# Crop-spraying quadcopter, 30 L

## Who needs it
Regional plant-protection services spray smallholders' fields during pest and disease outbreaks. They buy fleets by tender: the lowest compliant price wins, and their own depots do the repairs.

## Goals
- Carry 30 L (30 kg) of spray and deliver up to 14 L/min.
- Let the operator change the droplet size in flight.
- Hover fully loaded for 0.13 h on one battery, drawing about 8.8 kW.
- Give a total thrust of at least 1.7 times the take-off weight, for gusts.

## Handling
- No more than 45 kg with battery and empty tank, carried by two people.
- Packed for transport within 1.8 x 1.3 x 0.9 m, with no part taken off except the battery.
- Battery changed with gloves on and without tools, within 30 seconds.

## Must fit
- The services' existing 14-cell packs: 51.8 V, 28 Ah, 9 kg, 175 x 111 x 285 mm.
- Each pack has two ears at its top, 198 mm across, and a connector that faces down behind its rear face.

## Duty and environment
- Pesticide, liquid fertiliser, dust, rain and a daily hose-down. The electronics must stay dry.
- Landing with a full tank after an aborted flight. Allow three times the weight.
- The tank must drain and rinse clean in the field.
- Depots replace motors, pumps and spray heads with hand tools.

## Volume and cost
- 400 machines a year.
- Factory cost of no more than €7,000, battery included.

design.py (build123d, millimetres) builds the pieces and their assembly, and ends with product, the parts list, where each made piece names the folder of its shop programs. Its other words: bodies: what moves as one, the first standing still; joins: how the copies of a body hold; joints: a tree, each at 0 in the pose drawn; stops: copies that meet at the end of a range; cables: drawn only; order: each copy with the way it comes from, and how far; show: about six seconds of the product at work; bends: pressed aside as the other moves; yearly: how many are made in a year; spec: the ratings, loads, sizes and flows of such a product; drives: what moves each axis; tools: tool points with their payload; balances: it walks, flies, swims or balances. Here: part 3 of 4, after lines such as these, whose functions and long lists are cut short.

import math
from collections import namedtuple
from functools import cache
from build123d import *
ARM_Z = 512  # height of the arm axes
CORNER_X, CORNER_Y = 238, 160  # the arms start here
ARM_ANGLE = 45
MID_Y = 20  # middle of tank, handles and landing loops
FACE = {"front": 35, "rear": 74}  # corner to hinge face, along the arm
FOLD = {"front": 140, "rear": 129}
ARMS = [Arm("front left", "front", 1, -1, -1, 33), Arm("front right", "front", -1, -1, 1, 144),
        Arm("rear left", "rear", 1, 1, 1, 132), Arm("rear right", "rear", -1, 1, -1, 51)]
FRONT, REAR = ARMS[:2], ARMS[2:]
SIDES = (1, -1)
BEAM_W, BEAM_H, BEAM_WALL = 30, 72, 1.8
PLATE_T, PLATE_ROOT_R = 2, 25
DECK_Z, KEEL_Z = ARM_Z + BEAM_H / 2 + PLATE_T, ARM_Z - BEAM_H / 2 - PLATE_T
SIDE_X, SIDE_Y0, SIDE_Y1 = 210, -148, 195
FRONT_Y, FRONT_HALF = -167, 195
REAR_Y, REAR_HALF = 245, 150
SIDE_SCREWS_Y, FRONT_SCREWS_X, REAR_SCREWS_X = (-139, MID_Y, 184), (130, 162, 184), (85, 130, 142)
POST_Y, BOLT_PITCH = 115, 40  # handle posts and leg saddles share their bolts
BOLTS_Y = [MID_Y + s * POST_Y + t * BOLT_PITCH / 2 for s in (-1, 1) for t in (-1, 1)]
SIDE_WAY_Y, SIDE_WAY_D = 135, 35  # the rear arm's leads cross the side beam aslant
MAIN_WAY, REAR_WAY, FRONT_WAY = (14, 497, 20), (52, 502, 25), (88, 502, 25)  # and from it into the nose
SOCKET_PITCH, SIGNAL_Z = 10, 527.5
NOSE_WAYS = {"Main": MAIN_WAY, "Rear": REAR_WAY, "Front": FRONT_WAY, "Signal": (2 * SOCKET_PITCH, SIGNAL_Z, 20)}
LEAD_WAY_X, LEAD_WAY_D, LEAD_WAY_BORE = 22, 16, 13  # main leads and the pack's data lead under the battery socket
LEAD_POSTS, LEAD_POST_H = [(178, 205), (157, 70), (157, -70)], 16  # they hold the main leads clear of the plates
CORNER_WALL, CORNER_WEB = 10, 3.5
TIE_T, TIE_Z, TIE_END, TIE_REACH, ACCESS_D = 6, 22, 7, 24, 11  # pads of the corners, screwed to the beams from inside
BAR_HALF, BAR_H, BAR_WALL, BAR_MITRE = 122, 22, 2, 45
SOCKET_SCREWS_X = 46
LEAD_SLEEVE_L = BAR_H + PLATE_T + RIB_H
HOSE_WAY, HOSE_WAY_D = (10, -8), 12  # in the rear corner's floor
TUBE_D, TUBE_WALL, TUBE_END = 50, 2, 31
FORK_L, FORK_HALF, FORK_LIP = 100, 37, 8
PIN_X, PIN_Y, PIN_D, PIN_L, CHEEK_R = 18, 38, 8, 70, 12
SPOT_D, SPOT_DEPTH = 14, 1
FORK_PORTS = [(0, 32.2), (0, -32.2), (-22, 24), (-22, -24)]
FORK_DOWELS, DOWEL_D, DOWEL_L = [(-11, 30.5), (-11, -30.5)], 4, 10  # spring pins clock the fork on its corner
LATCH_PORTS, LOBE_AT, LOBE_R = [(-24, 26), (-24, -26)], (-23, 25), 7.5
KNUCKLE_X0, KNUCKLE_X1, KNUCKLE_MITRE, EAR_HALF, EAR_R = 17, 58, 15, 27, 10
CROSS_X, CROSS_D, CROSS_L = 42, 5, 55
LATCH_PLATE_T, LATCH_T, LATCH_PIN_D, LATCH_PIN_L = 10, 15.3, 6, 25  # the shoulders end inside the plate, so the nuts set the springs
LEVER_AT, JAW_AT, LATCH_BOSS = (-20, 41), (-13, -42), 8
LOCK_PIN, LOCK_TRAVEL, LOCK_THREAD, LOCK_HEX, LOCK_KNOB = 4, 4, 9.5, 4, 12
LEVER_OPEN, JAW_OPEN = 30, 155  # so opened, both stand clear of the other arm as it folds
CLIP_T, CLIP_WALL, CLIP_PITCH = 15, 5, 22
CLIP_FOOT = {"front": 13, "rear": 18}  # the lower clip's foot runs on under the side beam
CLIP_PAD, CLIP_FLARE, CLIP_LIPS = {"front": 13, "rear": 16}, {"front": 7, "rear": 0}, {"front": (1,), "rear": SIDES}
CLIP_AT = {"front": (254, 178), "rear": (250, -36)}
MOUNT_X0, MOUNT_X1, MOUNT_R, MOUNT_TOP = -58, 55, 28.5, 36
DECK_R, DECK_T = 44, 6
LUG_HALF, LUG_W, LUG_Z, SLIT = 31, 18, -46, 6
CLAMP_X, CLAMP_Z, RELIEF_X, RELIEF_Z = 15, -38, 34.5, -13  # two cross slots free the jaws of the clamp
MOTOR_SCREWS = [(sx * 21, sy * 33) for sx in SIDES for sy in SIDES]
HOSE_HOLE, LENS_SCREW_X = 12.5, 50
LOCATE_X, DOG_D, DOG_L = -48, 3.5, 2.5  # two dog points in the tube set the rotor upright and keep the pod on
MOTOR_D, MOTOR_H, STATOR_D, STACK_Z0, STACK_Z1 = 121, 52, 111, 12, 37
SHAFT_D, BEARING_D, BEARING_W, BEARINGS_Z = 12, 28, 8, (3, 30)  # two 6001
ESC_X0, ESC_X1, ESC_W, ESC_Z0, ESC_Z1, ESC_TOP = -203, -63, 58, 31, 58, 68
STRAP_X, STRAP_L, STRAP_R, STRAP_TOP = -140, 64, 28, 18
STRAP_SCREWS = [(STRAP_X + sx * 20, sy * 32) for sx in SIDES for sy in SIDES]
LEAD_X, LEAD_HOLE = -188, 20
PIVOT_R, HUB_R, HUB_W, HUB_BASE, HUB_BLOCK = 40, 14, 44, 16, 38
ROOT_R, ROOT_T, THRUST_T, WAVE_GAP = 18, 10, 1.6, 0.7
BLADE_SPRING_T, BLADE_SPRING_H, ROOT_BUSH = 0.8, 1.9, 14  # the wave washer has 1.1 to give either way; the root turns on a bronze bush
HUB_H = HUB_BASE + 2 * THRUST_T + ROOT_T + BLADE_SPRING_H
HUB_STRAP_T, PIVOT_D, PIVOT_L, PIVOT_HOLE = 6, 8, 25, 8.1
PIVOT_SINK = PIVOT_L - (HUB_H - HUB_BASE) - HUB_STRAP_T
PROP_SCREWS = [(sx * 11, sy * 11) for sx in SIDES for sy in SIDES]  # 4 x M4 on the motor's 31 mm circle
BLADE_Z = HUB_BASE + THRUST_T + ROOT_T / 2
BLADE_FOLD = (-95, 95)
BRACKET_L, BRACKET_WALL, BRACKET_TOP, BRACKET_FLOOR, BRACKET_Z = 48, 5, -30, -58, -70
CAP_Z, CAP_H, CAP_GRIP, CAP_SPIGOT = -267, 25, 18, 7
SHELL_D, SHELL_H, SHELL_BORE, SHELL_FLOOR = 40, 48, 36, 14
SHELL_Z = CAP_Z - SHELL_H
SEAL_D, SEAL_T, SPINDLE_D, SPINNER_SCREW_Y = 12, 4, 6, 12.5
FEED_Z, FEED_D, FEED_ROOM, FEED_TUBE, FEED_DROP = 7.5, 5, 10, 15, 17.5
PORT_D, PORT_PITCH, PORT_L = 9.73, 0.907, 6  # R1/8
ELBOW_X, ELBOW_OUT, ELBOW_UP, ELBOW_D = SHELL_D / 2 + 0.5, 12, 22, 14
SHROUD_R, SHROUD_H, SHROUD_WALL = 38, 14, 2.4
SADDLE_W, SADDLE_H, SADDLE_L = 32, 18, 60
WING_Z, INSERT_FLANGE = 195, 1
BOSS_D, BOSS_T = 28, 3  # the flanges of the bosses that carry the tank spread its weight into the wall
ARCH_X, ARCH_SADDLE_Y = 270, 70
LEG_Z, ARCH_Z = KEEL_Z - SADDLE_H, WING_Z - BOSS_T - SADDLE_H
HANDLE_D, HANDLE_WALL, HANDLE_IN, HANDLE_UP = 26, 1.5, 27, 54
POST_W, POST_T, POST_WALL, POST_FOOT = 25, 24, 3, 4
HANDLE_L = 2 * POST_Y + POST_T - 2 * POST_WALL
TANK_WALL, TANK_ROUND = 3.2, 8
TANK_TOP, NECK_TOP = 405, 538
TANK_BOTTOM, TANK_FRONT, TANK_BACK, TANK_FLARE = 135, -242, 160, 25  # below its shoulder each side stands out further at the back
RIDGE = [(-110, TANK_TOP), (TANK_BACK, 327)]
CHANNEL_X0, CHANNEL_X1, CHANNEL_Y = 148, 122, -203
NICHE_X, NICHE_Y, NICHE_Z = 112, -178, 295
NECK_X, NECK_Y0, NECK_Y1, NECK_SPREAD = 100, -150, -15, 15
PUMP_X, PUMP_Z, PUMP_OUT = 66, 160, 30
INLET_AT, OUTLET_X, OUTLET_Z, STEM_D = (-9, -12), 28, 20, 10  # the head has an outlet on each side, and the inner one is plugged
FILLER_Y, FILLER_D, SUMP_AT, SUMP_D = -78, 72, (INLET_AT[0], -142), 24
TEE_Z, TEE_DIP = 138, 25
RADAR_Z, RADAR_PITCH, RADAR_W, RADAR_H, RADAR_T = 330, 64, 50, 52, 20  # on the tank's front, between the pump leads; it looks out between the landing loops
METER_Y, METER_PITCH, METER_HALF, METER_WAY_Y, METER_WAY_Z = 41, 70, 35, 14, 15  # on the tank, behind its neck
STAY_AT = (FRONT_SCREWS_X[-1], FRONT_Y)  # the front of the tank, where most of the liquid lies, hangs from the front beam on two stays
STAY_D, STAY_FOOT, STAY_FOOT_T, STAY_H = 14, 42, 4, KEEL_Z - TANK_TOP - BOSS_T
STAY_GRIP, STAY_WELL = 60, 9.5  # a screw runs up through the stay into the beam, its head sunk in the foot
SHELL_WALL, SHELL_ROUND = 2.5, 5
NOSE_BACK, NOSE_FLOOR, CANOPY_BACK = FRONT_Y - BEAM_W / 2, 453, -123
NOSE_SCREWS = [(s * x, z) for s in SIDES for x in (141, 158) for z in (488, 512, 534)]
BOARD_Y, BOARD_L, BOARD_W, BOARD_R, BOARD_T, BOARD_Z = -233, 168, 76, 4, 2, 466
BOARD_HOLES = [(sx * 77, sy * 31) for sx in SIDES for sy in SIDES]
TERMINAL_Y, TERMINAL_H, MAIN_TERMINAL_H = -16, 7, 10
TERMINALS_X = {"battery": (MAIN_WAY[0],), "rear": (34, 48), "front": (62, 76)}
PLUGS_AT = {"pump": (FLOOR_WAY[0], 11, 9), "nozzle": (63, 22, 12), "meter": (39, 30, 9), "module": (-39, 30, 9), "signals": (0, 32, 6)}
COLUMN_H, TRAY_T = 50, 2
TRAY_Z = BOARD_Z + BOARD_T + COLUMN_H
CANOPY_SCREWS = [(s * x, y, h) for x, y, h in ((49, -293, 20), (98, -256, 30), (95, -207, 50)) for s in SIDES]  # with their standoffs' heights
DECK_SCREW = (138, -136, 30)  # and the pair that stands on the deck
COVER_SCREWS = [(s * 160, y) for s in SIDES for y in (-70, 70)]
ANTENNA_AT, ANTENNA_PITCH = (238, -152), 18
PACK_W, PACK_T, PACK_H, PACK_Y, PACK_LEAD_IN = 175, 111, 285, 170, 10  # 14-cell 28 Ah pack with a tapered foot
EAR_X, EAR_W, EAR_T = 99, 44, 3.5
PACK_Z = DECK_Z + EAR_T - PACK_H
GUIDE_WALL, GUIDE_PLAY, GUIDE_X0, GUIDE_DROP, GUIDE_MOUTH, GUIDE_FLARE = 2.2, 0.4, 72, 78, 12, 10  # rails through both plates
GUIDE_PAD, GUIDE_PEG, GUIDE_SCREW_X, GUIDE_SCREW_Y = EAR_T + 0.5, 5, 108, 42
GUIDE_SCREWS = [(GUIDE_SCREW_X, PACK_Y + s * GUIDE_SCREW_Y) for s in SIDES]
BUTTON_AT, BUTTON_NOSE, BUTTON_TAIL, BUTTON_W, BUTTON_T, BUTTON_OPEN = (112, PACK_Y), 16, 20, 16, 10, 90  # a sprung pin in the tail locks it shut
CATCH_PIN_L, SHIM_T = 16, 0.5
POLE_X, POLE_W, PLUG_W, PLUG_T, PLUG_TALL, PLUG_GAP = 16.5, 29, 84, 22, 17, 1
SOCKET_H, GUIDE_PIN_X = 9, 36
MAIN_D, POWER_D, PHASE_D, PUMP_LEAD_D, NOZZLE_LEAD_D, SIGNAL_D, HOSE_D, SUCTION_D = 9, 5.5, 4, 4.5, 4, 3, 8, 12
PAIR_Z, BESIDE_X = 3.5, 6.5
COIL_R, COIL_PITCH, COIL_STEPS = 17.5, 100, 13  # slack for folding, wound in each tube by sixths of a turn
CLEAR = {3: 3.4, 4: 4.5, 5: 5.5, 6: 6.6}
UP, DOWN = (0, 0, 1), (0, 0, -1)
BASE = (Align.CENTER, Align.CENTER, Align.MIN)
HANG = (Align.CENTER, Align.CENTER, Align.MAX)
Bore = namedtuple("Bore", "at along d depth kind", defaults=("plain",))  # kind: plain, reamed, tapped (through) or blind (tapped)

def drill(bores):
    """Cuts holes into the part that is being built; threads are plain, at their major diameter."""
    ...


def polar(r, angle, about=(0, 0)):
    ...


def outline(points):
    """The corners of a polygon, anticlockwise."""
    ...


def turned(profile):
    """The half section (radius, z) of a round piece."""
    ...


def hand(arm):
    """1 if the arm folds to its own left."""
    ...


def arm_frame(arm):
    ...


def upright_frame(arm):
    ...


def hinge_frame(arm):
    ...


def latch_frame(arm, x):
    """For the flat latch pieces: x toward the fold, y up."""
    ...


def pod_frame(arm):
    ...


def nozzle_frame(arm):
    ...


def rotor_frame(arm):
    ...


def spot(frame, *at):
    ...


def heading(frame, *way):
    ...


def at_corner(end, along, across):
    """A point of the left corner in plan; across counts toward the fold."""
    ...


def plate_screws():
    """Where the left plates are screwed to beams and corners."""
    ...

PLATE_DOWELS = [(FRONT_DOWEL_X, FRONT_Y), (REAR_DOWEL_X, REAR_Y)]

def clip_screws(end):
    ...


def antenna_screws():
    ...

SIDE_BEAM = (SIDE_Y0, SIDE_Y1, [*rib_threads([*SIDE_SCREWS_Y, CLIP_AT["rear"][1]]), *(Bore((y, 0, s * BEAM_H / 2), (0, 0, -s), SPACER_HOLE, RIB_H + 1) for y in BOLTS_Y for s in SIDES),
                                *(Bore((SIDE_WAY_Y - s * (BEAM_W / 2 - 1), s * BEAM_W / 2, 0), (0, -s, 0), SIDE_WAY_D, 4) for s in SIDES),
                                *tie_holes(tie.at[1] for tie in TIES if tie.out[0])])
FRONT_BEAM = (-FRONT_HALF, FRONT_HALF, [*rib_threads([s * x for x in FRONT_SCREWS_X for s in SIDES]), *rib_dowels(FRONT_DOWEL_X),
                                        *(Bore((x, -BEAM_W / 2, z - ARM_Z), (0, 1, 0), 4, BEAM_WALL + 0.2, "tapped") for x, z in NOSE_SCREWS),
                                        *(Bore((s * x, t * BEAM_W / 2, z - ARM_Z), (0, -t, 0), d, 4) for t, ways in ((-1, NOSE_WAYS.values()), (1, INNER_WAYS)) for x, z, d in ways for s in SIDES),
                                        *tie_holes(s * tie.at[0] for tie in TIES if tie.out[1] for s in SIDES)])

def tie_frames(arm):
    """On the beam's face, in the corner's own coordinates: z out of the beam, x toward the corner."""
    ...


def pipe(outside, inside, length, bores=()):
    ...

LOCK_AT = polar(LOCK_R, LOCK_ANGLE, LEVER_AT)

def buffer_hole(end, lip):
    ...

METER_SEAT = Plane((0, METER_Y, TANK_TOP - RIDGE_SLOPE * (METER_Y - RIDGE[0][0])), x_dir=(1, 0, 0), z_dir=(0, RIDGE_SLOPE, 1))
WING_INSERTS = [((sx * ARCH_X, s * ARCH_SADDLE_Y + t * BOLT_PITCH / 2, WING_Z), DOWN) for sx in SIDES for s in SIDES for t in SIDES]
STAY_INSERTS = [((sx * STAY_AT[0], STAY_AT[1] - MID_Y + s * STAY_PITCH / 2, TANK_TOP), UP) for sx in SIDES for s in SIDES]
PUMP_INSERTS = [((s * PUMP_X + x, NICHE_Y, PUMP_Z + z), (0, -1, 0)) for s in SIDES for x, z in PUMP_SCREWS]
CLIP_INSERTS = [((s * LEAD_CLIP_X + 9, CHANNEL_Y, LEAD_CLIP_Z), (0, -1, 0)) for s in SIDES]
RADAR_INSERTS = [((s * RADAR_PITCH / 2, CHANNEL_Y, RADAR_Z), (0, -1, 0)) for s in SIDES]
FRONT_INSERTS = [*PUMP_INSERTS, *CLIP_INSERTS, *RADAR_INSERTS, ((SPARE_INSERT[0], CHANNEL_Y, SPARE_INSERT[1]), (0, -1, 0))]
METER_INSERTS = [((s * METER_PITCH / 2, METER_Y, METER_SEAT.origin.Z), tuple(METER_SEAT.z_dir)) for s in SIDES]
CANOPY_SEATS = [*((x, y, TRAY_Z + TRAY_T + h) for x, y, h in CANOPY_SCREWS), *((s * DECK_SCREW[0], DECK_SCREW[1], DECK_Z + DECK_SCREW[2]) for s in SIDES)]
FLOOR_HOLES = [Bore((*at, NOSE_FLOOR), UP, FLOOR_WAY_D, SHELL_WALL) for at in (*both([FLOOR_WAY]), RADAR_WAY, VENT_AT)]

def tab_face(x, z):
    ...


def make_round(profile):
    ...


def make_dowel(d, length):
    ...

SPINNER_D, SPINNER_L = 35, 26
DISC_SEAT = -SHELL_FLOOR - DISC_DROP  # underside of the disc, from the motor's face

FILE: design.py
def make_port_plug():
    return make_round([(0, -PORT_L), (STEM_D / 2, -PORT_L), (STEM_D / 2, 0), (6.5, 0), (6.5, 4), (5.5, 5), (0, 5)])


PUMP_Y = NICHE_Y - PUMP_OUT


def make_suction_tee():
    """Two stem elbows and a tee, pushed together; the branch points to +y and down."""
    rise = PUMP_Z - TEE_Z
    with BuildPart() as tee:
        Cylinder(6, 2 * PUMP_X, rotation=(0, 90, 0))
        Cylinder(9, 56, rotation=(0, 90, 0))
        Cylinder(9, 22, rotation=(-90 - TEE_DIP, 0, 0), align=BASE)
        for s in SIDES:
            with Locations((s * PUMP_X, 0, 0)):
                Box(15, 15, 15)
                Cylinder(STEM_D / 2, rise + 6, align=BASE)
        drill([Bore((-PUMP_X, 0, 0), (1, 0, 0), 7, 2 * PUMP_X), Bore((0, 0, 0), (0, *polar(1, -TEE_DIP)), 9, 22),
               Bore((0, *polar(10, -TEE_DIP)), (0, *polar(1, -TEE_DIP)), SUCTION_D, 12), *(Bore((s * PUMP_X, 0, -3), UP, 7, rise + 9) for s in SIDES)])
    return tee.part


def make_tee_collar():
    return pipe(19, 12, 8)


BOWL_THREAD, BOWL_Z, BOWL_GRIP, SUMP_PORT_Z = 32, -22, 8, -13


def make_sump_strainer():
    """The head; its screen lifts out below, with the bowl."""
    r, end = BOWL_THREAD / 2, BOWL_Z - BOWL_GRIP
    with BuildPart() as sump:
        revolve(turned([(13, end), (r, end), (r, BOWL_Z), (17, BOWL_Z), (17, -4), (22, -3), (22, 0), (SUMP_D / 2, 0), (SUMP_D / 2, TANK_WALL), (9, TANK_WALL), (9, -4), (13, -6)]), Axis.Z)
        with Locations((0, -14, SUMP_PORT_Z)):
            Cylinder(8.5, 17, rotation=(90, 0, 0), align=BASE)
        drill([Bore((0, -31, SUMP_PORT_Z), (0, 1, 0), d, depth) for d, depth in ((SUCTION_D, 12), (9, 21))])
    return sump.part


def make_strainer_bowl():
    r = BOWL_THREAD / 2
    with BuildPart() as bowl:
        revolve(turned([(0, -BOWL_GRIP - 4), (r + 1, -BOWL_GRIP - 4), (r + 3, -BOWL_GRIP - 2), (r + 3, 0), (r, 0), (r, -BOWL_GRIP), (13, -BOWL_GRIP), (13, -BOWL_GRIP - 2), (0, -BOWL_GRIP - 2)]), Axis.Z)
        with PolarLocations(r + 3, 8, start_angle=22.5):
            Box(4, 3, BOWL_GRIP + 2, align=HANG)
    return bowl.part


FILLER_THREAD, FILLER_H, CAP_BAR_L, CAP_BAR_W, CAP_BAR_H = 80, 26, 64, 10, 22


def make_filler_neck():
    r = FILLER_D / 2
    return make_round([(r - 3, -TANK_WALL), (r, -TANK_WALL), (r, 0), (48, 0), (48, 3), (FILLER_THREAD / 2, 3), (FILLER_THREAD / 2, FILLER_H), (r - 3, FILLER_H)])


def make_filler_cap():
    """It is turned by the bar on its top, which a gloved hand reaches from above"""
    r = FILLER_THREAD / 2
    with BuildPart() as cap:
        revolve(turned([(r, -16), (r + 4, -16), (r + 4, 1), (r + 2, 3), (0, 3), (0, 0), (r, 0)]), Axis.Z)
        with PolarLocations(r + 4, 12):
            with Locations((0, 0, -14)):
                Box(5, 5, 14, align=BASE)
        with BuildSketch(Plane.XY.offset(3)):
            SlotOverall(CAP_BAR_L, CAP_BAR_W)
        extrude(amount=CAP_BAR_H, taper=2)
        drill([Bore((0, 0, 0), UP, 4, 3 + CAP_BAR_H)])  # the vent
    return cap.part


def make_flow_meter():
    """Two channels side by side, along x; the foot lies on z = 0."""
    with BuildPart() as meter:
        with BuildSketch():
            SlotOverall(METER_PITCH + 14, 14)
        extrude(amount=3)
        with BuildSketch():
            RectangleRounded(54, 46, 6)
        extrude(amount=2 * METER_WAY_Z)
        with Locations(*((0, s * METER_WAY_Y, METER_WAY_Z) for s in SIDES)):
            Cylinder(7, 2 * METER_HALF, rotation=(0, 90, 0))
        drill([*(Bore((s * METER_PITCH / 2, 0, 0), UP, CLEAR[4], 3) for s in SIDES), *(Bore((-METER_HALF, s * METER_WAY_Y, METER_WAY_Z), (1, 0, 0), HOSE_D, 2 * METER_HALF) for s in SIDES)])
    return meter.part


def make_obstacle_radar():
    """It looks along z; the foot lies on z = 0."""
    with BuildPart() as radar:
        with BuildSketch():
            SlotOverall(RADAR_PITCH + 14, 14)
        extrude(amount=3)
        with BuildSketch():
            RectangleRounded(RADAR_W, RADAR_H, 4)
        extrude(amount=RADAR_T)
        drill([Bore((s * RADAR_PITCH / 2, 0, 0), UP, CLEAR[4], 3) for s in SIDES])
    return radar.part


def make_lead_clip():
    with BuildPart() as clip_:
        with BuildSketch(Plane.XZ):
            with Locations((-9, 3.5)):
                Circle(3.5)
            with Locations((-9, 0)):
                Rectangle(14, 2, align=(Align.MIN, Align.MIN))
            with Locations((-9, 3.5)):
                Circle(2.5, mode=Mode.SUBTRACT)
        extrude(amount=5, both=True)
        Cylinder(CLEAR[4] / 2, 2, align=BASE, mode=Mode.SUBTRACT)
    return clip_.part


def make_lead_post():
    with BuildPart() as post:
        Cylinder(5, LEAD_POST_H - MAIN_D / 2, align=BASE)
        with Locations((0, 0, LEAD_POST_H)):
            Cylinder(MAIN_D / 2 + 2, 10, rotation=(90, 0, 0))
        drill([Bore((0, -5, LEAD_POST_H), (0, 1, 0), MAIN_D, 10), Bore((0, 0, 0), UP, 4, 9)])
    return post.part


def make_battery():
    with BuildPart() as pack:
        for z, less, r in ((0, PACK_LEAD_IN, 4), (2 * PACK_LEAD_IN, 0, 8), (PACK_H, 0, 8)):
            with BuildSketch(Plane.XY.offset(z)):
                RectangleRounded(PACK_W - 2 * less, PACK_T - 2 * less, r)
        loft(ruled=True)
        with BuildSketch(Plane.XY.offset(PACK_H)):
            RectangleRounded(2 * EAR_X, EAR_W, 3)
        extrude(amount=-EAR_T)
        with Locations(*((0, s * PACK_T / 2, 35 + 28 * k) for s in SIDES for k in range(8))):
            Box(PACK_W - 40, 4, 14, mode=Mode.SUBTRACT)
        with Locations((0, -10, PACK_H)):
            Box(112, 60, 56, mode=Mode.SUBTRACT)
            Box(112, 18, 12)  # grip
    return pack.part


def make_battery_socket():
    with BuildPart() as socket:
        with BuildSketch():
            RectangleRounded(2 * SOCKET_SCREWS_X + 12, 24, 4)
        extrude(amount=3)
        with BuildSketch():
            RectangleRounded(80, 24, 3)
        extrude(amount=SOCKET_H)
        with Locations(*((s * GUIDE_PIN_X, 0, 0) for s in SIDES)):
            add(make_dowel(4, 29))
        drill([Bore((s * SOCKET_SCREWS_X, 0, 0), UP, CLEAR[4], 3) for s in SIDES])
    return socket.part


def make_socket_blades():
    """One pole."""
    with BuildPart() as blades:
        Box(POLE_W, 14, 1.5, align=BASE)
        with GridLocations(6.6, 0, 5, 1):
            Box(1.6, 14, 13, align=BASE)
    return blades.part


PLUG_Z = DECK_Z + BAR_H + SOCKET_H + PLUG_GAP


def make_battery_plug():
    """The pack's own connector: it overhangs the blades, and mates as the pack seats."""
    foot, reach = DECK_Z + EAR_T - PLUG_Z, REAR_Y - PACK_Y - PACK_T / 2
    with BuildPart() as hood:
        with BuildSketch():
            RectangleRounded(PLUG_W, PLUG_T, 3)
        extrude(amount=PLUG_TALL)
        with BuildSketch(Plane.YZ):
            Polygon(*outline([(0, 0), (0, PLUG_TALL), (-reach - 8, PLUG_TALL), (-reach - 22, 0), (-reach - 22, foot), (-reach, foot), (-reach, 0)]), align=None)
        extrude(amount=POLE_X + POLE_W / 2 + 2, both=True)
        with Locations(*((s * POLE_X, 0, 0) for s in SIDES)):
            Box(POLE_W, 14, 13, align=BASE, mode=Mode.SUBTRACT)
        drill([Bore((s * GUIDE_PIN_X, 0, 0), UP, 5.4, PLUG_TALL) for s in SIDES])
    return hood.part


ANTENNA_BOOT = 6


def make_antenna():
    with BuildPart() as antenna:
        revolve(turned([(0, 0), (17, 0), (17, 4), (16, 4), (16, 21), (14, 23), (13, 63), (11, 65), (0, 65)]), Axis.Z)
        Cylinder(3.5, ANTENNA_BOOT, align=HANG)
        drill([Bore((s * ANTENNA_PITCH / 2, 0, 0), UP, 3, 7) for s in SIDES])
    return antenna.part


def make_module(length, width, high, sockets):
    """A cased module, with a row of sockets in its back and one in its front."""
    with BuildPart() as case:
        with BuildSketch():
            RectangleRounded(length, width, 3)
        extrude(amount=high)
        chamfer(case.edges().group_by(Axis.Z)[-1], 1.5)
        with Locations((0, 0, SIGNAL_Z - TRAY_Z - TRAY_T)):
            with GridLocations(SOCKET_PITCH, width, sockets, 2):
                Box(7.5, 8, 4.5, mode=Mode.SUBTRACT)
    return case.part


# ---- Where each copy stands, which body carries it, and how it goes in
PLACES, BODIES, JOINS, JOINTS, STOPS, DRIVES = {}, {"frame": []}, [], [], [], []


def place(piece, at, body="frame"):
    PLACES.setdefault(piece, []).append(at)
    BODIES.setdefault(body, []).append(f"{piece}-{len(PLACES[piece])}")
    return BODIES[body][-1]


def put(copies, way=UP, travel=60):
    return {"put": [copies] if isinstance(copies, str) else list(copies), "from": [round(v, 5) for v in way], "travel": travel}


def group(name, steps, way=UP, travel=100):
    return [{"group": name, "steps": steps}, put("@" + name, way, travel)]


def seat(at, out):
    return Location(Plane(at, z_dir=out))


def fasten(piece, seats, travel, body="frame"):
    """Screws, nuts or washers that all go in the same way, along their own axes."""
    return put([place(piece, at, body) for at in seats], heading(seats[0], 0, 0, 1), travel)


def hinge(name, on, frame, **more):
    JOINTS.append({"name": name, "type": "hinge", "on": on, "moves": name, "at": spot(frame, 0, 0, 0), "axis": heading(frame, 0, 0, 1), **more})


def sided(points, side):
    return [(side * p[0], *p[1:]) for p in points]


def side_name(side):
    return "left" if side > 0 else "right"


def fit_tank():
    tank = Pos(0, MID_Y, 0)
    name = place("Tank", tank)
    steps = [put(name)]
    for piece, some in (("Wing insert", WING_INSERTS), ("Wing insert", STAY_INSERTS), ("Wall insert", FRONT_INSERTS), ("Wall insert", METER_INSERTS)):
        steps.append(fasten(piece, [tank * seat(at, out) for at, out in some], 25))
        JOINS.extend([copy, name, "weld"] for copy in steps[-1]["put"])  # spin welded
    for piece, at, way in (("Filler neck", (0, FILLER_Y, NECK_TOP), UP), ("Sump strainer", (*SUMP_AT, TANK_BOTTOM), DOWN)):
        steps.append(put(place(piece, tank * Pos(*at)), way, 30))
        JOINS.append([steps[-1]["put"][0], name, "weld"])  # spin welded
    pumps = [place("Pump", tank * Pos(s * PUMP_X, PUMP_Y, PUMP_Z)) for s in SIDES]
    clips = [place("Lead clip", tank * Pos(*at) * Rot(90, 0, 0) * Pos(0, 0, INSERT_FLANGE)) for at, _ in CLIP_INSERTS]
    radar = place("Obstacle radar", tank * Pos(0, CHANNEL_Y, RADAR_Z) * Rot(90, 0, 0) * Pos(0, 0, INSERT_FLANGE))
    steps += [put([*pumps, *clips, radar], (0, -1, 0), 100),
              fasten("Unit screw, thread lock", [tank * seat(at, out) * Pos(0, 0, INSERT_FLANGE + t) for some, t in ((PUMP_INSERTS, 3), (CLIP_INSERTS, 2), (RADAR_INSERTS, 3)) for at, out in some], 70)]
    for s, pump in zip(SIDES, pumps):
        head = tank * Pos(s * PUMP_X, PUMP_Y, PUMP_Z + OUTLET_Z) * Rot(0, 0, 0 if s > 0 else 180)
        steps += [{"put": [place("Pump elbow", head * Pos(OUTLET_X, 0, 0))], "path": [[s * (PORT_L + 0.5), 0, 0], [0, -60, 0]]},
                  fasten("Port plug", [head * seat((-OUTLET_X, 0, 0), (-1, 0, 0))], 10)]
        JOINS.extend([step["put"][0], pump, "press"] for step in steps[-2:])
    steps.append(put(place("Strainer bowl", tank * Pos(*SUMP_AT, TANK_BOTTOM + BOWL_Z)), DOWN, 20))
    tee_at = tank * Pos(INLET_AT[0], PUMP_Y + INLET_AT[1], TEE_Z)
    tee = place("Suction tee", tee_at)
    JOINS.extend([tee, pump, "press"] for pump in pumps)  # the stems are held by push-in collets
    steps += [put([tee, *(place("Tee collar", tee_at * seat((s * 28, 0, 0), (s, 0, 0))) for s in SIDES)], DOWN, 40),
              put(place("Flow meter", tank * Location(METER_SEAT.offset(INSERT_FLANGE))), METER_SEAT.z_dir),
              fasten("Unit screw, thread lock", [tank * seat(at, out) * Pos(0, 0, INSERT_FLANGE + 3) for at, out in METER_INSERTS], 45)]
    return [{"group": "tank", "steps": steps}, put("@tank")]


def fit_loop(side):
    loop = Pos(0, MID_Y, 0) * Rot(0, 0, 0 if side > 0 else 180)
    stations = [*((ARCH_X, s * ARCH_SADDLE_Y, ARCH_Z) for s in SIDES), *((SIDE_X, s * POST_Y, LEG_Z) for s in SIDES)]
    steps = [put(place("Landing loop", loop))]
    for turn, way in ((0, UP), (180, DOWN)):
        steps.append(put([place("Leg saddle", loop * Pos(*at) * Rot(0, 0, 90) * Rot(turn, 0, 0)) for at in stations], way, 30))
    return [{"group": f"{side_name(side)} loop", "steps": steps}, {"put": [f"@{side_name(side)} loop"], "path": [[0, 0, -10], [side * 200, 0, 0]]},
            fasten("Wing screw, thread lock", [loop * seat((*at[:2], ARCH_Z - SADDLE_H), DOWN) for at, _ in WING_INSERTS if at[0] > 0], 65)]


CLIPS, BUFFERS, LATCH_STOPS, BENDS = {}, {}, {}, []


def fit_guide(side):
    at = Pos(0, PACK_Y, DECK_Z) * Rot(0, 0, 0 if side > 0 else 180)
    return [put(place("Battery guide", at), UP, GUIDE_DROP + 20), fasten("Guide screw", [Pos(*p, DECK_Z + GUIDE_PAD) for p in sided(GUIDE_SCREWS, side)], 30)]

def fit_catch(side):
    at, name = Pos(side * BUTTON_AT[0], BUTTON_AT[1], DECK_Z) * Rot(0, 0, 0 if side > 0 else 180), f"{side_name(side)} battery catch"
    top, under = GUIDE_PAD + BUTTON_T + SHIM_T, [[0, 0, -15], [side * 25, 0, 0], [0, 0, -110], [0, 200, 0]]
    catch, lock_at = place("Battery catch", at * Pos(0, 0, GUIDE_PAD), name), at * Pos(BUTTON_TAIL, 0, GUIDE_PAD + BUTTON_T)
    lock = [place("Lock body", lock_at, name), place("Lock pin", lock_at, f"{name} lock")]
    hinge(name, "frame", at, range=[0, BUTTON_OPEN], holds_by=[lock[1], f"Battery guide-{SIDES.index(side) + 1}"], after={f"{name} lock": LOCK_TRAVEL})
    JOINTS.append({"name": f"{name} lock", "type": "slide", "on": name, "moves": f"{name} lock", "at": spot(lock_at, 0, 0, 0), "axis": UP, "range": [0, LOCK_TRAVEL], "holds_by": lock})
    STOPS.append({"joint": name, "at": BUTTON_OPEN, "between": [catch, f"Battery guide-{SIDES.index(side) + 1}"]})
    return [put(catch), fasten("Catch shim", [at * Pos(0, 0, top - SHIM_T)], 20), fasten("Latch spring", [at * Pos(0, 0, top + 0.1)], 20),
            fasten("Catch pivot", [at * Pos(0, 0, top + WAVE_GAP - CATCH_PIN_L)], 40),
            *({"put": [place(piece, at * seat((0, 0, -PLATE_T - z), DOWN))], "path": under} for piece, z in (("Washer", 0), ("Mount nut", THRUST_T))), put(lock, UP, 20)]


def fit_plate(side, up):
    """One side plate with what is screwed to it from inside the frame."""
    z, end, inward = (DECK_Z, "front", DOWN) if up > 0 else (KEEL_Z, "rear", UP)
    inner, out = z - up * PLATE_T, (0, 0, up)
    plate = place("Top plate" if up > 0 else "Bottom plate", Pos(0, 0, z - up * PLATE_T / 2) * Rot(0, 0 if side > 0 else 180, 0))
    at = Plane((*sided([CLIP_AT[end]], side)[0], z), x_dir=(side, 0, 0), z_dir=(0, -side * up, 0))
    CLIPS[end, side] = place("Upper arm clip" if up > 0 else "Lower arm clip", Location(at))
    buffers = [fasten("Clip buffer", [Location(at) * seat(hole.at, hole.along) * Pos(0, 0, CLIP_WALL)], 15) for hole in (buffer_hole(end, lip) for lip in CLIP_LIPS[end])]
    steps = [put(plate), put(CLIPS[end, side], out), *buffers, fasten("Clip screw", [seat((*p, inner), inward) for p in sided(clip_screws(end), side)], 20)]
    BUFFERS[end, side] = [step["put"][0] for step in buffers]
    JOINS.extend([buffer, CLIPS[end, side], "press"] for buffer in BUFFERS[end, side])
    if up < 0:
        steps += [fasten(f"Grommet {HOSE_WAY_D}", [seat((*sided([at_corner(end, *HOSE_WAY)], side)[0], z), out)], 10),
                  fasten("Lead post", [Pos(*p, inner) for p in sided(LEAD_POSTS, side)], 30), fasten("Clip screw", [seat((*p, z), out) for p in sided(LEAD_POSTS, side)], 20)]
    else:
        steps += [put(place("Antenna", Pos(*sided([ANTENNA_AT], side)[0], z) * Rot(0, 0, -side * ARM_ANGLE))),
                  fasten("Antenna screw, nylon patch", [seat((*p, inner), inward) for p in sided(antenna_screws(), side)], 20),
                  put(place(f"Standoff {DECK_SCREW[2]}", Pos(side * DECK_SCREW[0], DECK_SCREW[1], z))), fasten("Tray screw, thread lock", [seat((side * DECK_SCREW[0], DECK_SCREW[1], inner), inward)], 20)]
    return group(f"{side_name(side)} {'deck' if up > 0 else 'keel'}", steps, out)


def fit_corner(arm):
    frame, along = hinge_frame(arm), heading(hinge_frame(arm), 1, 0, 0)
    outer = latch_frame(arm, FORK_L + LATCH_PLATE_T)
    block, bush = place(f"{arm.name.capitalize()} corner", arm_frame(arm)), fasten("Corner bush", [frame * seat((0, 0, 0), (1, 0, 0))], 20)
    dowels = fasten("Spring pin", [frame * seat((DOWEL_L / 2, *at), (1, 0, 0)) for at in FORK_DOWELS], 15)
    JOINS.extend([copy, block, "press"] for copy in bush["put"] + dowels["put"])
    steps = [put(block), bush, dowels, put(place("Hinge fork", frame), along),
             fasten("Fork screw, thread lock", [frame * seat((-CORNER_WALL, *port), (-1, 0, 0)) for port in FORK_PORTS], 130),
             put(place("Latch plate", latch_frame(arm, FORK_L + LATCH_PLATE_T / 2)), along),
             fasten("Latch plate screw, thread lock", [seat(spot(outer, *port, 0), along) for port in LATCH_PORTS], 30)]
    LATCH_STOPS[arm] = steps[-1]["put"]
    return group(f"{arm.name} corner", steps, UP, 120)


def fit_tie(arm, k):
    return fasten("Tie screw, thread lock", [arm_frame(arm) * tie_frames(arm)[k] * seat((0, s * TIE_Z, -BEAM_WALL), DOWN) for s in SIDES], 45)


def fit_beam(piece, at, bores):
    """A beam with a grommet in each of its cable ways; those into the nose are sealed."""
    name = place(piece, at)
    grommets = [fasten(f"Grommet {b.d}", [at * seat(b.at, -Vector(b.along))], 10) for b in bores if b.d == SIDE_WAY_D]
    if piece == "Front beam":
        grommets += [fasten(f"{kind} lead seal", [Location(Plane((s * x, NOSE_BACK, z), x_dir=(s, 0, 0), z_dir=(0, -1, 0))) for s in SIDES], 10) for kind, (x, z, _) in NOSE_WAYS.items()]
    return group(f"{name} with grommets", [put(name), *grommets])


def fit_dowels(z, out):
    steps = [fasten("Spring pin", [seat((s * x, y, z), out) for s in SIDES], 15) for x, y in PLATE_DOWELS]
    JOINS.extend([copy, beam_, "press"] for step, beam_ in zip(steps, ("Front beam-1", "Rear beam-1")) for copy in step["put"])
    JOINS.extend([copy, f"{'Top' if out == UP else 'Bottom'} plate-{k + 1}", "press"] for step in steps for k, copy in enumerate(step["put"]))
    return steps


def fit_frame():
    steps = [*fit_plate(1, -1), *fit_beam("Front beam", Pos(0, FRONT_Y, ARM_Z), FRONT_BEAM[2]), put(place("Rear beam", Pos(0, REAR_Y, ARM_Z)), UP, 100), *fit_plate(-1, -1),
             *(step for arm in FRONT for step in fit_corner(arm)), *(fit_tie(arm, 1) for arm in FRONT),
             *(step for s in SIDES for step in fit_beam("Side beam", Pos(s * SIDE_X, 0, ARM_Z) * Rot(0, 0, 90) * Rot(0 if s > 0 else 180, 0, 0), SIDE_BEAM[2])),
             *(step for arm in REAR for step in fit_corner(arm)), *(fit_tie(arm, 0) for arm in ARMS),
             fasten("Beam spacer", [Pos(s * SIDE_X, y, KEEL_Z + PLATE_T) for s in SIDES for y in BOLTS_Y], 90)]
    stays, bar_screw = [Pos(s * STAY_AT[0], STAY_AT[1], KEEL_Z) for s in SIDES], (REAR_SCREWS_X[0], REAR_Y)
    steps += [*fit_dowels(KEEL_Z, DOWN), fasten("Plate screw, thread lock", [seat((*p, KEEL_Z), DOWN) for s in SIDES for p in sided([p for p in plate_screws() if p != STAY_AT], s)], 40),
              fasten("Clip bolt, thread lock", [seat((s * SIDE_X, CLIP_AT["rear"][1], KEEL_Z - CLIP_FOOT["rear"]), DOWN) for s in SIDES], 45),
              put([place("Tank stay", at) for at in stays], DOWN, 30), fasten("Stay screw, thread lock", [at * seat((0, 0, -STAY_GRIP), DOWN) for at in stays], 85),
              *fit_plate(1, 1), *fit_plate(-1, 1), *fit_dowels(DECK_Z, UP),
              fasten("Plate screw, thread lock", [seat((*p, DECK_Z), UP) for s in SIDES for p in sided([p for p in plate_screws() if p != bar_screw], s)], 40)]
    top = Pos(0, REAR_Y, DECK_Z + BAR_H)
    socket_bar, sleeves = place("Socket bar", top * Pos(0, 0, -BAR_H / 2)), fasten("Lead sleeve", [top * Pos(s * LEAD_WAY_X, 0, -LEAD_SLEEVE_L) for s in SIDES], 40)
    JOINS.extend([sleeve, socket_bar, "press"] for sleeve in sleeves["put"])
    steps += [put(socket_bar), fasten("Bar screw, thread lock", [top * Pos(s * bar_screw[0], 0, BAR_WALL - BAR_H) for s in SIDES], 45), sleeves,
              put([place("Battery socket", top), *(place("Socket blades", top * Pos(s * POLE_X, 0, SOCKET_H)) for s in SIDES)]), fasten("Shell screw", [top * Pos(s * SOCKET_SCREWS_X, 0, 3) for s in SIDES], 40),
              *fit_guide(1), *fit_guide(-1)]
    return [*group("frame", steps, UP, 200), fasten("Foot screw, thread lock", [Pos(0, MID_Y, BOSS_T + STAY_FOOT_T) * seat(at, out) for at, out in STAY_INSERTS], 20)]


def fit_handle(side):
    posts = [place("Handle post" if side * s < 0 else "Mirrored handle post",
                   Location(Plane((side * SIDE_X, MID_Y + s * (POST_Y - POST_T / 2), DECK_Z), x_dir=(-s, 0, 0), z_dir=(0, s, 0)))) for s in (-1, 1)]
    tube = place("Handle tube", seat((side * (SIDE_X - HANDLE_IN), MID_Y - HANDLE_L / 2, DECK_Z + HANDLE_UP), (0, 1, 0)))
    sleeves = fasten("Post sleeve", [Pos(side * SIDE_X, y, DECK_Z) for y in BOLTS_Y], 10)
    JOINS.extend([*([tube, post, "glue"] for post in posts), *([sleeve, posts[k // 2], "press"] for k, sleeve in enumerate(sleeves["put"]))])
    return [*group(f"{side_name(side)} handle", [put(posts[0]), put(tube, (0, 1, 0), 30), put(posts[1], (0, 1, 0), 50), sleeves]),
            *(fasten(piece, [Pos(side * SIDE_X, y, DECK_Z + POST_FOOT + z) for y in BOLTS_Y], 210) for piece, z in (("Washer", 0), ("Leg bolt", THRUST_T))),
            fasten("Leg nut", [seat((side * SIDE_X, y, LEG_Z - SADDLE_H), DOWN) for y in BOLTS_Y], 15)]


MODULES = {"Flight controller": ((0, -235), (78, 52, 17, 7)), "Radio receiver": ((64, -233), (44, 44, 20, 2)),
           "Power module": ((-64, -233), (44, 44, 17, 2)), "Bus hub": ((0, -285), (70, 20, 14, 5))}


def fit_nose():
    shell, columns = place("Nose shell", Pos()), [Pos(x, BOARD_Y + y, BOARD_Z) for x, y in BOARD_HOLES]
    inserts, tray = fasten("Board insert", columns, 20), place("Electronics tray", Pos(0, 0, TRAY_Z))
    modules = [place(name, Pos(*at, TRAY_Z + TRAY_T)) for name, (at, _) in MODULES.items()]
    JOINS.extend([*([copy, shell, "press"] for copy in inserts["put"]), *([copy, tray, "glue"] for copy in modules)])  # heat-set inserts; the modules sit on foam tape
    deck = [put(tray), put([place(f"Standoff {h}", Pos(x, y, TRAY_Z + TRAY_T)) for x, y, h in CANOPY_SCREWS]),
            fasten("Tray screw, thread lock", [seat((x, y, TRAY_Z), DOWN) for x, y, _ in CANOPY_SCREWS], 20), put(modules)]
    seals = [fasten(piece, [seat(b.at, DOWN) for b in holes], 10) for piece, holes in (("Pump lead seal", FLOOR_HOLES[:2]), ("Radar lead seal", FLOOR_HOLES[2:3]), ("Vent plug", FLOOR_HOLES[3:]))]
    gasket = place("Nose gasket", Pos())
    JOINS.append([gasket, shell, "glue"])
    return [*group("nose", [put(shell), inserts, *seals], (0, -1, 0)), fasten("Nose screw, nylon patch", [seat((x, tab_face(x, z) - 0.03, z), (0, -1, 0)) for x, z in NOSE_SCREWS], 30),
            put(place("Power board", Pos(0, BOARD_Y, BOARD_Z)), UP, 120), fasten("Board column", [at * Pos(0, 0, BOARD_T) for at in columns], 100),
            *group("tray", deck), fasten("Tray screw, thread lock", [at * Pos(0, 0, BOARD_T + COLUMN_H + TRAY_T) for at in columns], 60), put(gasket, UP, 80)]


def fit_covers():
    return [put(place("Tank cover", Pos(0, 0, DECK_Z))), fasten("Shell screw", [Pos(x, y, DECK_Z + SHELL_WALL) for x, y in COVER_SCREWS], 50),
            put(place("Filler cap", Pos(0, MID_Y + FILLER_Y, NECK_TOP + FILLER_H))), put(place("Canopy", Pos()), UP, 120),
            fasten("Canopy screw, nylon patch", [Pos(x, y, z + SHELL_WALL) for x, y, z in CANOPY_SEATS], 40)]


def fit_nozzle(arm):
    pod, disc = nozzle_frame(arm), f"{arm.name} disc"
    face = pod * Pos(0, 0, SHELL_Z + SHELL_FLOOR)
    shell, seal = place("Nozzle shell", pod * Pos(0, 0, SHELL_Z), arm.name), place("Spindle seal", face * Pos(0, 0, -SEAL_T), arm.name)
    motor = [place("Nozzle motor", face, arm.name), place("Nozzle spindle", face, disc)]
    cap, socket = place("Nozzle cap", pod * Pos(0, 0, CAP_Z), arm.name), place("Rod socket", pod * Pos(0, 0, BRACKET_Z), arm.name)
    rod = place("Drop rod", pod * Pos(0, 0, CAP_Z + CAP_H - CAP_GRIP), arm.name)
    JOINS.extend([[seal, shell, "press"], [rod, cap, "glue"], [rod, socket, "glue"]])  # the socket's stud goes in with thread lock
    hinge(disc, arm.name, face)
    # Throwing 8 L/min off the rim at 15,000 rpm takes 0.26 N m, 405 W; the liquid cools the shell.
    DRIVES.append({"joint": disc, "by": motor, "rated": 0.28, "peak": 0.45, "speed": 90000})
    steps = [put(shell), put(seal, UP, 50), put(motor, UP, 100), put(place("Nozzle elbow", pod * Pos(ELBOW_X, 0, SHELL_Z + FEED_Z), arm.name), heading(pod, 1, 0, 0), 15),
             put(place("Nozzle shroud", pod * Pos(0, 0, SHELL_Z), arm.name), DOWN),
             fasten("Shroud screw, thread lock", [pod * seat((0, s * SPINNER_SCREW_Y, SHELL_Z - SHROUD_WALL), DOWN) for s in SIDES], 45, arm.name),
             put(place("Spray disc", face * Pos(0, 0, DISC_SEAT), disc), DOWN, 30), fasten("Disc nut", [face * seat((0, 0, DISC_SEAT), DOWN)], 15, disc), put(cap, UP, 30),
             *(fasten("Nozzle screw, thread lock", [pod * seat((0, s * SHELL_D / 2, CAP_Z - CAP_SPIGOT / 2), (0, s, 0))], 20, arm.name) for s in SIDES),
             put(rod, UP, 30), put(socket), put(place("Nozzle bracket", pod_frame(arm), arm.name), UP, 20)]
    return group(f"{arm.name} nozzle", steps, DOWN, 40)


def fit_pod(arm, tube):
    pod, rotor, along = pod_frame(arm), f"{arm.name} rotor", heading(pod_frame(arm), 1, 0, 0)
    foot, bell = pod * Pos(0, 0, MOUNT_TOP), rotor_frame(arm) * Pos(0, 0, -MOTOR_H)
    motor = [place("Motor stator", foot, arm.name), place("Motor bell", bell, rotor), place("Motor base", foot, arm.name), place("Motor magnets", bell, rotor),
             *(place("Motor bearing", foot * Pos(0, 0, z), arm.name) for z in BEARINGS_Z)]
    hinge(rotor, arm.name, foot)
    # Loaded hover takes 8.6 N m at 2,000 rpm, four fifths of the rating; the propeller holds the motor to 2,900 rpm, at 16.7 N m and full thrust.
    DRIVES.append({"joint": rotor, "by": motor[:2], "rated": 10.5, "peak": 20, "speed": 20400})
    wall = LUG_W / 2 + BRACKET_WALL * (arm.end == "rear")
    end = pod * Location(Plane((MOUNT_X1, 0, 0), x_dir=(0, 1, 0), z_dir=(1, 0, 0)))
    lamp = [place("Lamp lens", end, arm.name), place("Lamp module", end, arm.name)]
    mount = place("Motor mount", pod, arm.name)
    JOINS.extend([[*lamp, "glue"], [mount, tube, "clamp"]])
    return [put(mount, along, 120), *(fasten("Locating screw, thread lock", [pod * seat((LOCATE_X, s * TUBE_D / 2, 0), (0, s, 0))], 15, arm.name) for s in SIDES), put(motor),
            fasten("Motor screw, thread lock", [pod * seat((x, y, MOUNT_TOP - DECK_T), DOWN) for x, y in MOTOR_SCREWS], 80, arm.name),
            *(fit_nozzle(arm) if arm.end == "rear" else []),
            fasten("Bracket screw" if arm.end == "rear" else "Mount screw", [pod * seat((s * CLAMP_X, -wall, CLAMP_Z), (0, -1, 0)) for s in SIDES], 50, arm.name),
            fasten("Mount nut", [pod * seat((s * CLAMP_X, LUG_W / 2, CLAMP_Z), (0, 1, 0)) for s in SIDES], 30, arm.name),
            put(place("Speed controller", pod, arm.name)), put(place("Controller clamp", pod * Pos(STRAP_X, 0, 0), arm.name), DOWN),
            fasten("Controller screw, thread lock", [pod * seat((x, y, STRAP_TOP - 6), DOWN) for x, y in STRAP_SCREWS], 60, arm.name),
            *group(f"{arm.name} lamp", [put(lamp[0]), put(lamp[1], heading(pod, -1, 0, 0), 30)], along, 30),
            *(fasten("Lens screw, nylon patch", [pod * seat((LENS_SCREW_X, s * MOUNT_R, 0), (0, s, 0))], 20, arm.name) for s in SIDES)]


def stowed(arm, turns=0):
    """Both blades folded the same way, and the rotor turned so that they lie along the arm: inward in front, outward behind."""
    way = heading(arm_frame(arm), 1, 0, 0)
    turn = (math.degrees(math.atan2(way[1], way[0])) + (90 if arm.end == "front" else -90) - arm.azimuth + 180) % 360 - 180
    return {f"{arm.name} blade 1": 90, f"{arm.name} blade 2": -90, f"{arm.name} rotor": round(turn) + 360 * turns * arm.spin}


def unlatched(arm):
    return {f"{arm.name} lock": LOCK_TRAVEL, f"{arm.name} lever": LEVER_OPEN, f"{arm.name} jaw": -JAW_OPEN}


def folded(arm):
    return {**stowed(arm), **unlatched(arm), arm.name: FOLD[arm.end]}


def fit_arm(arm):
    frame, name = hinge_frame(arm), arm.name
    along, side, top = heading(frame, 1, 0, 0), heading(frame, 0, 1, 0), heading(upright_frame(arm), 0, 0, 1)
    inward, pin, cheek = heading(frame, -1, 0, 0), upright_frame(arm) * Pos(PIN_X, hand(arm) * PIN_Y, 0), FORK_HALF - SPOT_DEPTH
    tube = place(f"{arm.end.capitalize()} arm tube", arm_frame(arm) * Location(Plane((FACE[arm.end] + KNUCKLE_X0, 0, 0), x_dir=UP, z_dir=(1, 0, 0))), name)
    sleeve, knuckle = place("Arm sleeve", frame * seat((KNUCKLE_X1, 0, 0), (1, 0, 0)), name), place("Arm knuckle", frame, name)
    cross = place("Cross pin", upright_frame(arm) * Pos(CROSS_X, 0, -CROSS_L / 2), name)
    bushes = [fasten("Hinge bush", [pin * seat((0, 0, s * EAR_HALF), (0, 0, s))], 20, name) for s in SIDES]
    mouth = fasten("Tube grommet", [frame * seat((KNUCKLE_X0, 0, 0), (-1, 0, 0))], 25, name)
    JOINS.extend([[mouth["put"][0], tube, "press"], [sleeve, tube, "glue"], [knuckle, tube, "glue"], [cross, knuckle, "press"], *([step["put"][0], knuckle, "press"] for step in bushes)])
    steps = [*group(f"{name} arm", [put(tube), put(sleeve, inward, 150), put(knuckle, inward), put(cross, top, 70), *bushes, mouth, *fit_pod(arm, tube)], side, 100),
             fasten("Hinge pin", [pin * Pos(0, 0, cheek - PIN_L)], 95), fasten("Washer", [pin * seat((0, 0, -cheek), DOWN)], 20),
             fasten("Hinge nut", [pin * seat((0, 0, -cheek - THRUST_T), DOWN)], 20)]
    face = FORK_L + LATCH_PLATE_T
    flat, seats = latch_frame(arm, face + LATCH_T / 2), [seat(spot(latch_frame(arm, face), *at, 0), along) for at in (LEVER_AT, JAW_AT)]
    lever, jaw = place("Latch lever", flat, f"{name} lever"), place("Latch jaw", flat, f"{name} jaw")
    pad = place("Rubber pad", flat, f"{name} jaw")
    springs = fasten("Latch spring", [at * Pos(0, 0, LATCH_T + 0.1) for at in seats], 20)
    JOINS.append([pad, jaw, "glue"])
    lock_at = seat(spot(latch_frame(arm, FORK_L), *LOCK_AT, 0), inward)
    lock, pulled = [place("Lock body", lock_at), place("Lock pin", lock_at, f"{name} lock")], {f"{name} lock": LOCK_TRAVEL}
    first = folded(next(a for a in FRONT if a.sx == arm.sx)) if arm.end == "rear" else {}  # the front arm is folded out of the rear pod's way
    JOINTS.append({"name": f"{name} lock", "type": "slide", "on": "frame", "moves": f"{name} lock", "at": spot(lock_at, 0, 0, 0), "axis": inward, "range": [0, LOCK_TRAVEL], "holds_by": lock})
    hinge(f"{name} lever", "frame", flat * Pos(*LEVER_AT, 0), range=[0, LEVER_OPEN], holds_by=[lock[1], lever], after=pulled)
    hinge(f"{name} jaw", "frame", flat * Pos(*JAW_AT, 0), range=[-JAW_OPEN, 0], holds_by=[lever, jaw], after={**pulled, f"{name} lever": LEVER_OPEN})
    hinge(name, "frame", frame * Pos(PIN_X, PIN_Y, 0), range=[0, FOLD[arm.end]], holds_by=[pad, sleeve], after={**first, **unlatched(arm), **stowed(arm)})
    STOPS.extend([{"joint": f"{name} lever", "at": LEVER_OPEN, "between": [lever, LATCH_STOPS[arm][0]]}, {"joint": f"{name} jaw", "at": -JAW_OPEN, "between": [jaw, LATCH_STOPS[arm][1]]},
                  {"joint": name, "at": FOLD[arm.end], "between": [tube, CLIPS[arm.end, arm.sx]]}])
    BENDS.extend([buffer, tube] for buffer in BUFFERS[arm.end, arm.sx])  # the clip's lips spring aside with their buffers, and hold the folded arm
    away = [list(heading(frame, 50, 0, 0)), list(heading(flat, *polar(90, -16), 0))]
    return [*steps, {"group": f"{name} jaw", "steps": [put(jaw), put(pad, heading(frame, 0, -1, 0), 15)]}, {"put": [f"@{name} jaw"], "path": away},
            put(lever, along, 50), springs, fasten("Latch pivot", [at * Pos(0, 0, LATCH_T + WAVE_GAP - LATCH_PIN_L) for at in seats], 45),
            *({"put": [place(piece, at * seat((0, 0, -LATCH_PLATE_T - z), DOWN))], "path": [list(heading(frame, -15, 0, 0)), list(heading(flat, -100, s * 100, 0))]}
              for piece, z in (("Washer", 0), ("Mount nut", THRUST_T)) for at, s in zip(seats, SIDES)), put(lock, inward, 20)]


def fit_propeller(arm):
    hub, rotor = rotor_frame(arm), f"{arm.name} rotor"
    pivots = [hub * Rot(0, 0, turn) * Pos(PIVOT_R, 0, 0) for turn in (0, 180)]
    blades, bushes = ([place(piece, at * Pos(0, 0, z), f"{arm.name} blade {k + 1}") for k, at in enumerate(pivots)]
                      for piece, z in (("Anticlockwise blade" if arm.spin > 0 else "Clockwise blade", BLADE_Z), ("Blade bush", BLADE_Z - ROOT_T / 2)))
    JOINS.extend([*pair, "glue"] for pair in zip(bushes, blades))  # the blades are then weighed, and paired to 0.1 % of their moment
    steps = [put(place("Propeller hub", hub, rotor)), fasten("Blade washer", [at * Pos(0, 0, HUB_BASE) for at in pivots], 30, rotor),
             put(blades), put(bushes, UP, 20),
             fasten("Blade washer", [at * Pos(0, 0, BLADE_Z + ROOT_T / 2) for at in pivots], 20, rotor), fasten("Blade spring", [at * Pos(0, 0, HUB_H - BLADE_SPRING_H) for at in pivots], 20, rotor),
             put(place("Hub strap", hub * Pos(0, 0, HUB_H), rotor)), fasten("Blade pivot", [at * Pos(0, 0, HUB_BASE - PIVOT_SINK) for at in pivots], 50, rotor)]
    for k, at in enumerate(pivots):
        hinge(f"{arm.name} blade {k + 1}", rotor, at * Pos(0, 0, BLADE_Z), range=list(BLADE_FOLD), holds_by=[steps[4]["put"][k], blades[k]])
    return [*group(f"{arm.name} propeller", steps), fasten("Propeller screw, thread lock", [hub * Pos(x, y, HUB_H + HUB_STRAP_T) for x, y in PROP_SCREWS], 60, rotor)]


def fit_battery():
    pack = [place("Battery", Pos(0, PACK_Y, PACK_Z)), place("Battery plug", Pos(0, REAR_Y, PLUG_Z))]
    JOINS.append([*pack, "glue"])  # the pack's maker pots the connector into its head
    # The catches are fitted with the deck and turned aside for the pack; here they follow it
    return [put(pack, UP, 350), *fit_catch(1), *fit_catch(-1)]


ORDER = [*fit_tank(), *fit_frame(), *fit_loop(1), *fit_loop(-1), *fit_nose(), *(step for arm in ARMS for step in fit_arm(arm)), *fit_covers(),
         *fit_handle(1), *fit_handle(-1), *(step for arm in ARMS for step in fit_propeller(arm)), *fit_battery()]


# Rails
#   51.8 V (58.8 full) from the 14-cell battery, 170 A in loaded hover and 480 A for seconds: 500 A blade socket, two 25 mm2 silicone leads
#     on stand-off clamps, 500 A press-fit M8 terminals of the power board.
#     The battery's own switch and protection board cut it, and report over a data lead to the power module; the pilot disarms by radio.
#   12 V 5 A and 5 V 3 A from the power module, which the board feeds through a 3 A fuse: flight controller, receiver, antennas, and the bus hub with the obstacle radar.
# Loads
#   Rotor motors, 40 A in hover and 115 A at peak: a speed controller each, three phase leads; 8 mm2 pair from the board's 160 A M5 terminals,
#     and a pulse and CAN lead from the flight controller. They are sensorless and have no brakes. Each controller feeds its arm's lamp.
#   Pumps, 1.2 A each, and nozzle motors, 10 A each at full flow and speed; drivers built in: a four-core lead from a fused plug of the board,
#     which passes on the pulses.
#   Flow meter: a four-core lead to a fused plug of the board. One loom takes all these signals to the flight controller.
CABLES = []
BEND_RATIO = 3.2
RED, DARK, HOSE = "#b01818 rubber", "black rubber", "#dcdce4 plastic"
BOARD_TOP, NOSE_IN = BOARD_Z + BOARD_T, NOSE_BACK - 12
BAY_LANE, MAIN_LANE, HOSE_LANE = 172, 140, 135  # beside the tank's neck
METER = Pos(0, MID_Y, 0) * Location(METER_SEAT.offset(INSERT_FLANGE))
LANES = {"plus": (8, 3), "minus": (8, -3), "signal": (7, 8.5), "nozzle": (7, -8.5), "hose": (-8, 0)}  # in the tube: toward the fold, and up
COIL_STARTS = {"plus": 30, "minus": -30, "signal": 90, "nozzle": -90, "hose": 180}


def cable(d, finish, *legs):
    """Each leg is a body and the corners that it carries; the corners are rounded."""
    stations = [(body, Vector(p)) for body, points in legs for p in points]
    ways = [(b - a).normalized() for (_, a), (_, b) in zip(stations, stations[1:])]
    through = []
    for (body, at), before, after in zip(stations, [ways[0], *ways], [*ways, ways[-1]]):
        run = BEND_RATIO * d * math.tan(math.radians(before.get_angle(after)) / 2)
        for point, way in [(at - before * run, before), (at + after * run, after)] if run > 0.3 else [(at, after)]:
            through.append([body, [round(v, 2) for v in point], [round(v, 3) for v in way]])
    CABLES.append({"d": d, "finish": finish, "through": through})


def to_terminal(x, d, high=TERMINAL_H):
    y, z = BOARD_Y + TERMINAL_Y, BOARD_TOP + high + d / 2
    return [(x, y + 1.5 * d, z), (x, y, z)]


def plug(name):
    x, y, high = PLUGS_AT[name]
    return (x, BOARD_Y + y, BOARD_TOP + high)


def above(point, z):
    return (*point[:2], z)


def socket(module, k, face):
    (x, y), (_, width, _, _) = MODULES[module]
    return (x + k * SOCKET_PITCH, y + face * (width / 2 - 4), SIGNAL_Z)


def signal_lead(k):
    """From a socket of the flight controller to its place in the grommet."""
    (x, y, z), middle = socket("Flight controller", k, 1), NOSE_WAYS["Signal"][0]
    gathered = middle + 0.4 * (x - middle)
    return [(x, y, z), (x, y + 8, z), (gathered, y + 22, z)]


def in_tube(arm, lane, x):
    return spot(upright_frame(arm), x, hand(arm) * LANES[lane][0], LANES[lane][1])


def coiled(arm, lane):
    """Through the hinge, then wound along the tube's wall: about 90 mm of slack."""
    turns = [polar(COIL_R, COIL_STARTS[lane] + 60 * k) for k in range(COIL_STEPS + 1)]
    return [in_tube(arm, lane, FORK_L - 30), *(spot(upright_frame(arm), FORK_L + 10 + k * COIL_PITCH / 6, hand(arm) * y, z) for k, (y, z) in enumerate(turns))]


def from_nose(arm, lane, x, z):
    """From the nose's back wall, along the front beam, to the arm's corner."""
    up = ARM_Z + LANES[lane][1]
    if arm.end == "front":
        y = FRONT_Y - 4 + 3 * (lane == "signal")
        return [*sided([(x, y, z), (x + 35, y, z), (FRONT_HALF - 25, y, up), (CORNER_X + 19, y, up)], arm.sx), in_tube(arm, lane, 0)]
    y, slant = FRONT_Y + 3 + 6 * (lane == "nozzle"), SIDE_WAY_Y - SIDE_X
    return [*sided([(x, y, z), (x + 35, y, z), (BAY_LANE - 30, y, up), (BAY_LANE, y, up), (BAY_LANE, BAY_LANE + slant, up), (CORNER_X - 4, CORNER_X - 4 + slant, up)], arm.sx),
            in_tube(arm, lane, -25), in_tube(arm, lane, -12)]


def wire_arm(arm):
    pod, side = pod_frame(arm), arm.sx
    way = (FRONT_WAY if arm.end == "front" else REAR_WAY)[0]

    def to_controller(lane, x, y):
        y *= -hand(arm)
        return [*coiled(arm, lane), spot(pod, LEAD_X - 50, y, LANES[lane][1]), spot(pod, LEAD_X + x, y, LANES[lane][1] - 5), spot(pod, LEAD_X + x, y, ESC_Z0 - 8)]

    for lane, finish, x, y, s in zip(("plus", "minus"), (RED, DARK), TERMINALS_X[arm.end], (-3, 3), SIDES):
        z = REAR_WAY[1] + s * PAIR_Z
        start = sided([*to_terminal(x, POWER_D)[::-1], (way, NOSE_IN - 8, z)], side)
        cable(POWER_D, finish, ("frame", [*start, *from_nose(arm, lane, way, z)]), (arm.name, to_controller(lane, 2, y)))
    k = 1 if arm.end == "rear" else 2
    cable(SIGNAL_D, DARK, ("frame", [*sided(signal_lead(k), side), *from_nose(arm, "signal", signal_lead(k)[-1][0], SIGNAL_Z)]), (arm.name, to_controller("signal", -5, 0)))
    for y in (-4.5, 0, 4.5):
        cable(PHASE_D, DARK, (arm.name, [spot(pod, *p) for p in ((ESC_X1, y, 33), (-50, y, 33), (-50, y, MOUNT_TOP + STACK_Z0 - 2))]))
    cable(SIGNAL_D, DARK, (arm.name, [spot(pod, *p) for p in ((LEAD_X + 7, 0, ESC_Z0 - 8), (LEAD_X + 7, 0, 12), (MOUNT_X1 - 0.6, 0, 12))]))


def wire_nozzle(arm):
    nozzle, side, x, z = nozzle_frame(arm), arm.sx, REAR_WAY[0] + BESIDE_X, REAR_WAY[1]
    start = sided([plug("nozzle"), above(plug("nozzle"), z), (x, NOSE_IN + 2, z)], side)
    cable(NOZZLE_LEAD_D, DARK, ("frame", [*start, *from_nose(arm, "nozzle", x, z)]),
          (arm.name, [*coiled(arm, "nozzle"), *(spot(nozzle, -4.1, 0, z) for z in (-6, SHELL_Z + SHELL_FLOOR + SPINNER_L))]))
    # Each pump's hose climbs the tank, crosses behind the neck through the meter, and feeds the far side's nozzle.
    elbow, over = (PUMP_X + OUTLET_X + ELBOW_OUT, MID_Y + PUMP_Y), TANK_TOP + HOSE_D + 5
    hole = sided([at_corner("rear", *HOSE_WAY)], side)[0]

    def channel(x, lift=0):
        return spot(METER, side * x, side * METER_WAY_Y, METER_WAY_Z + lift)

    climb = sided([(*elbow, PUMP_Z + OUTLET_Z + ELBOW_UP - 16), (*elbow, over), (HOSE_LANE, NECK_Y0, over), (HOSE_LANE, MID_Y + RIDGE[0][0], over)], -side)
    cable(HOSE_D, HOSE, ("frame", [*climb, channel(-HOSE_LANE), channel(-METER_HALF)]))
    cable(HOSE_D, HOSE, ("frame", [channel(METER_HALF), channel(2 * METER_HALF), channel(HOSE_LANE + 30, 25), (*hole, over - 8), (*hole, ARM_Z), in_tube(arm, "hose", -12)]),
          (arm.name, [*coiled(arm, "hose"), in_tube(arm, "hose", 400), spot(pod_frame(arm), LEAD_X, -13 * hand(arm), -3), *(spot(nozzle, x, 0, z) for x, z in HOSE_DROP)]))


HOSE_DROP = [(2, 4), (2, -160), (3.5, -190), (3.5, -213), (ELBOW_X + ELBOW_OUT, -252), (ELBOW_X + ELBOW_OUT, SHELL_Z + FEED_Z + ELBOW_UP - 16)]
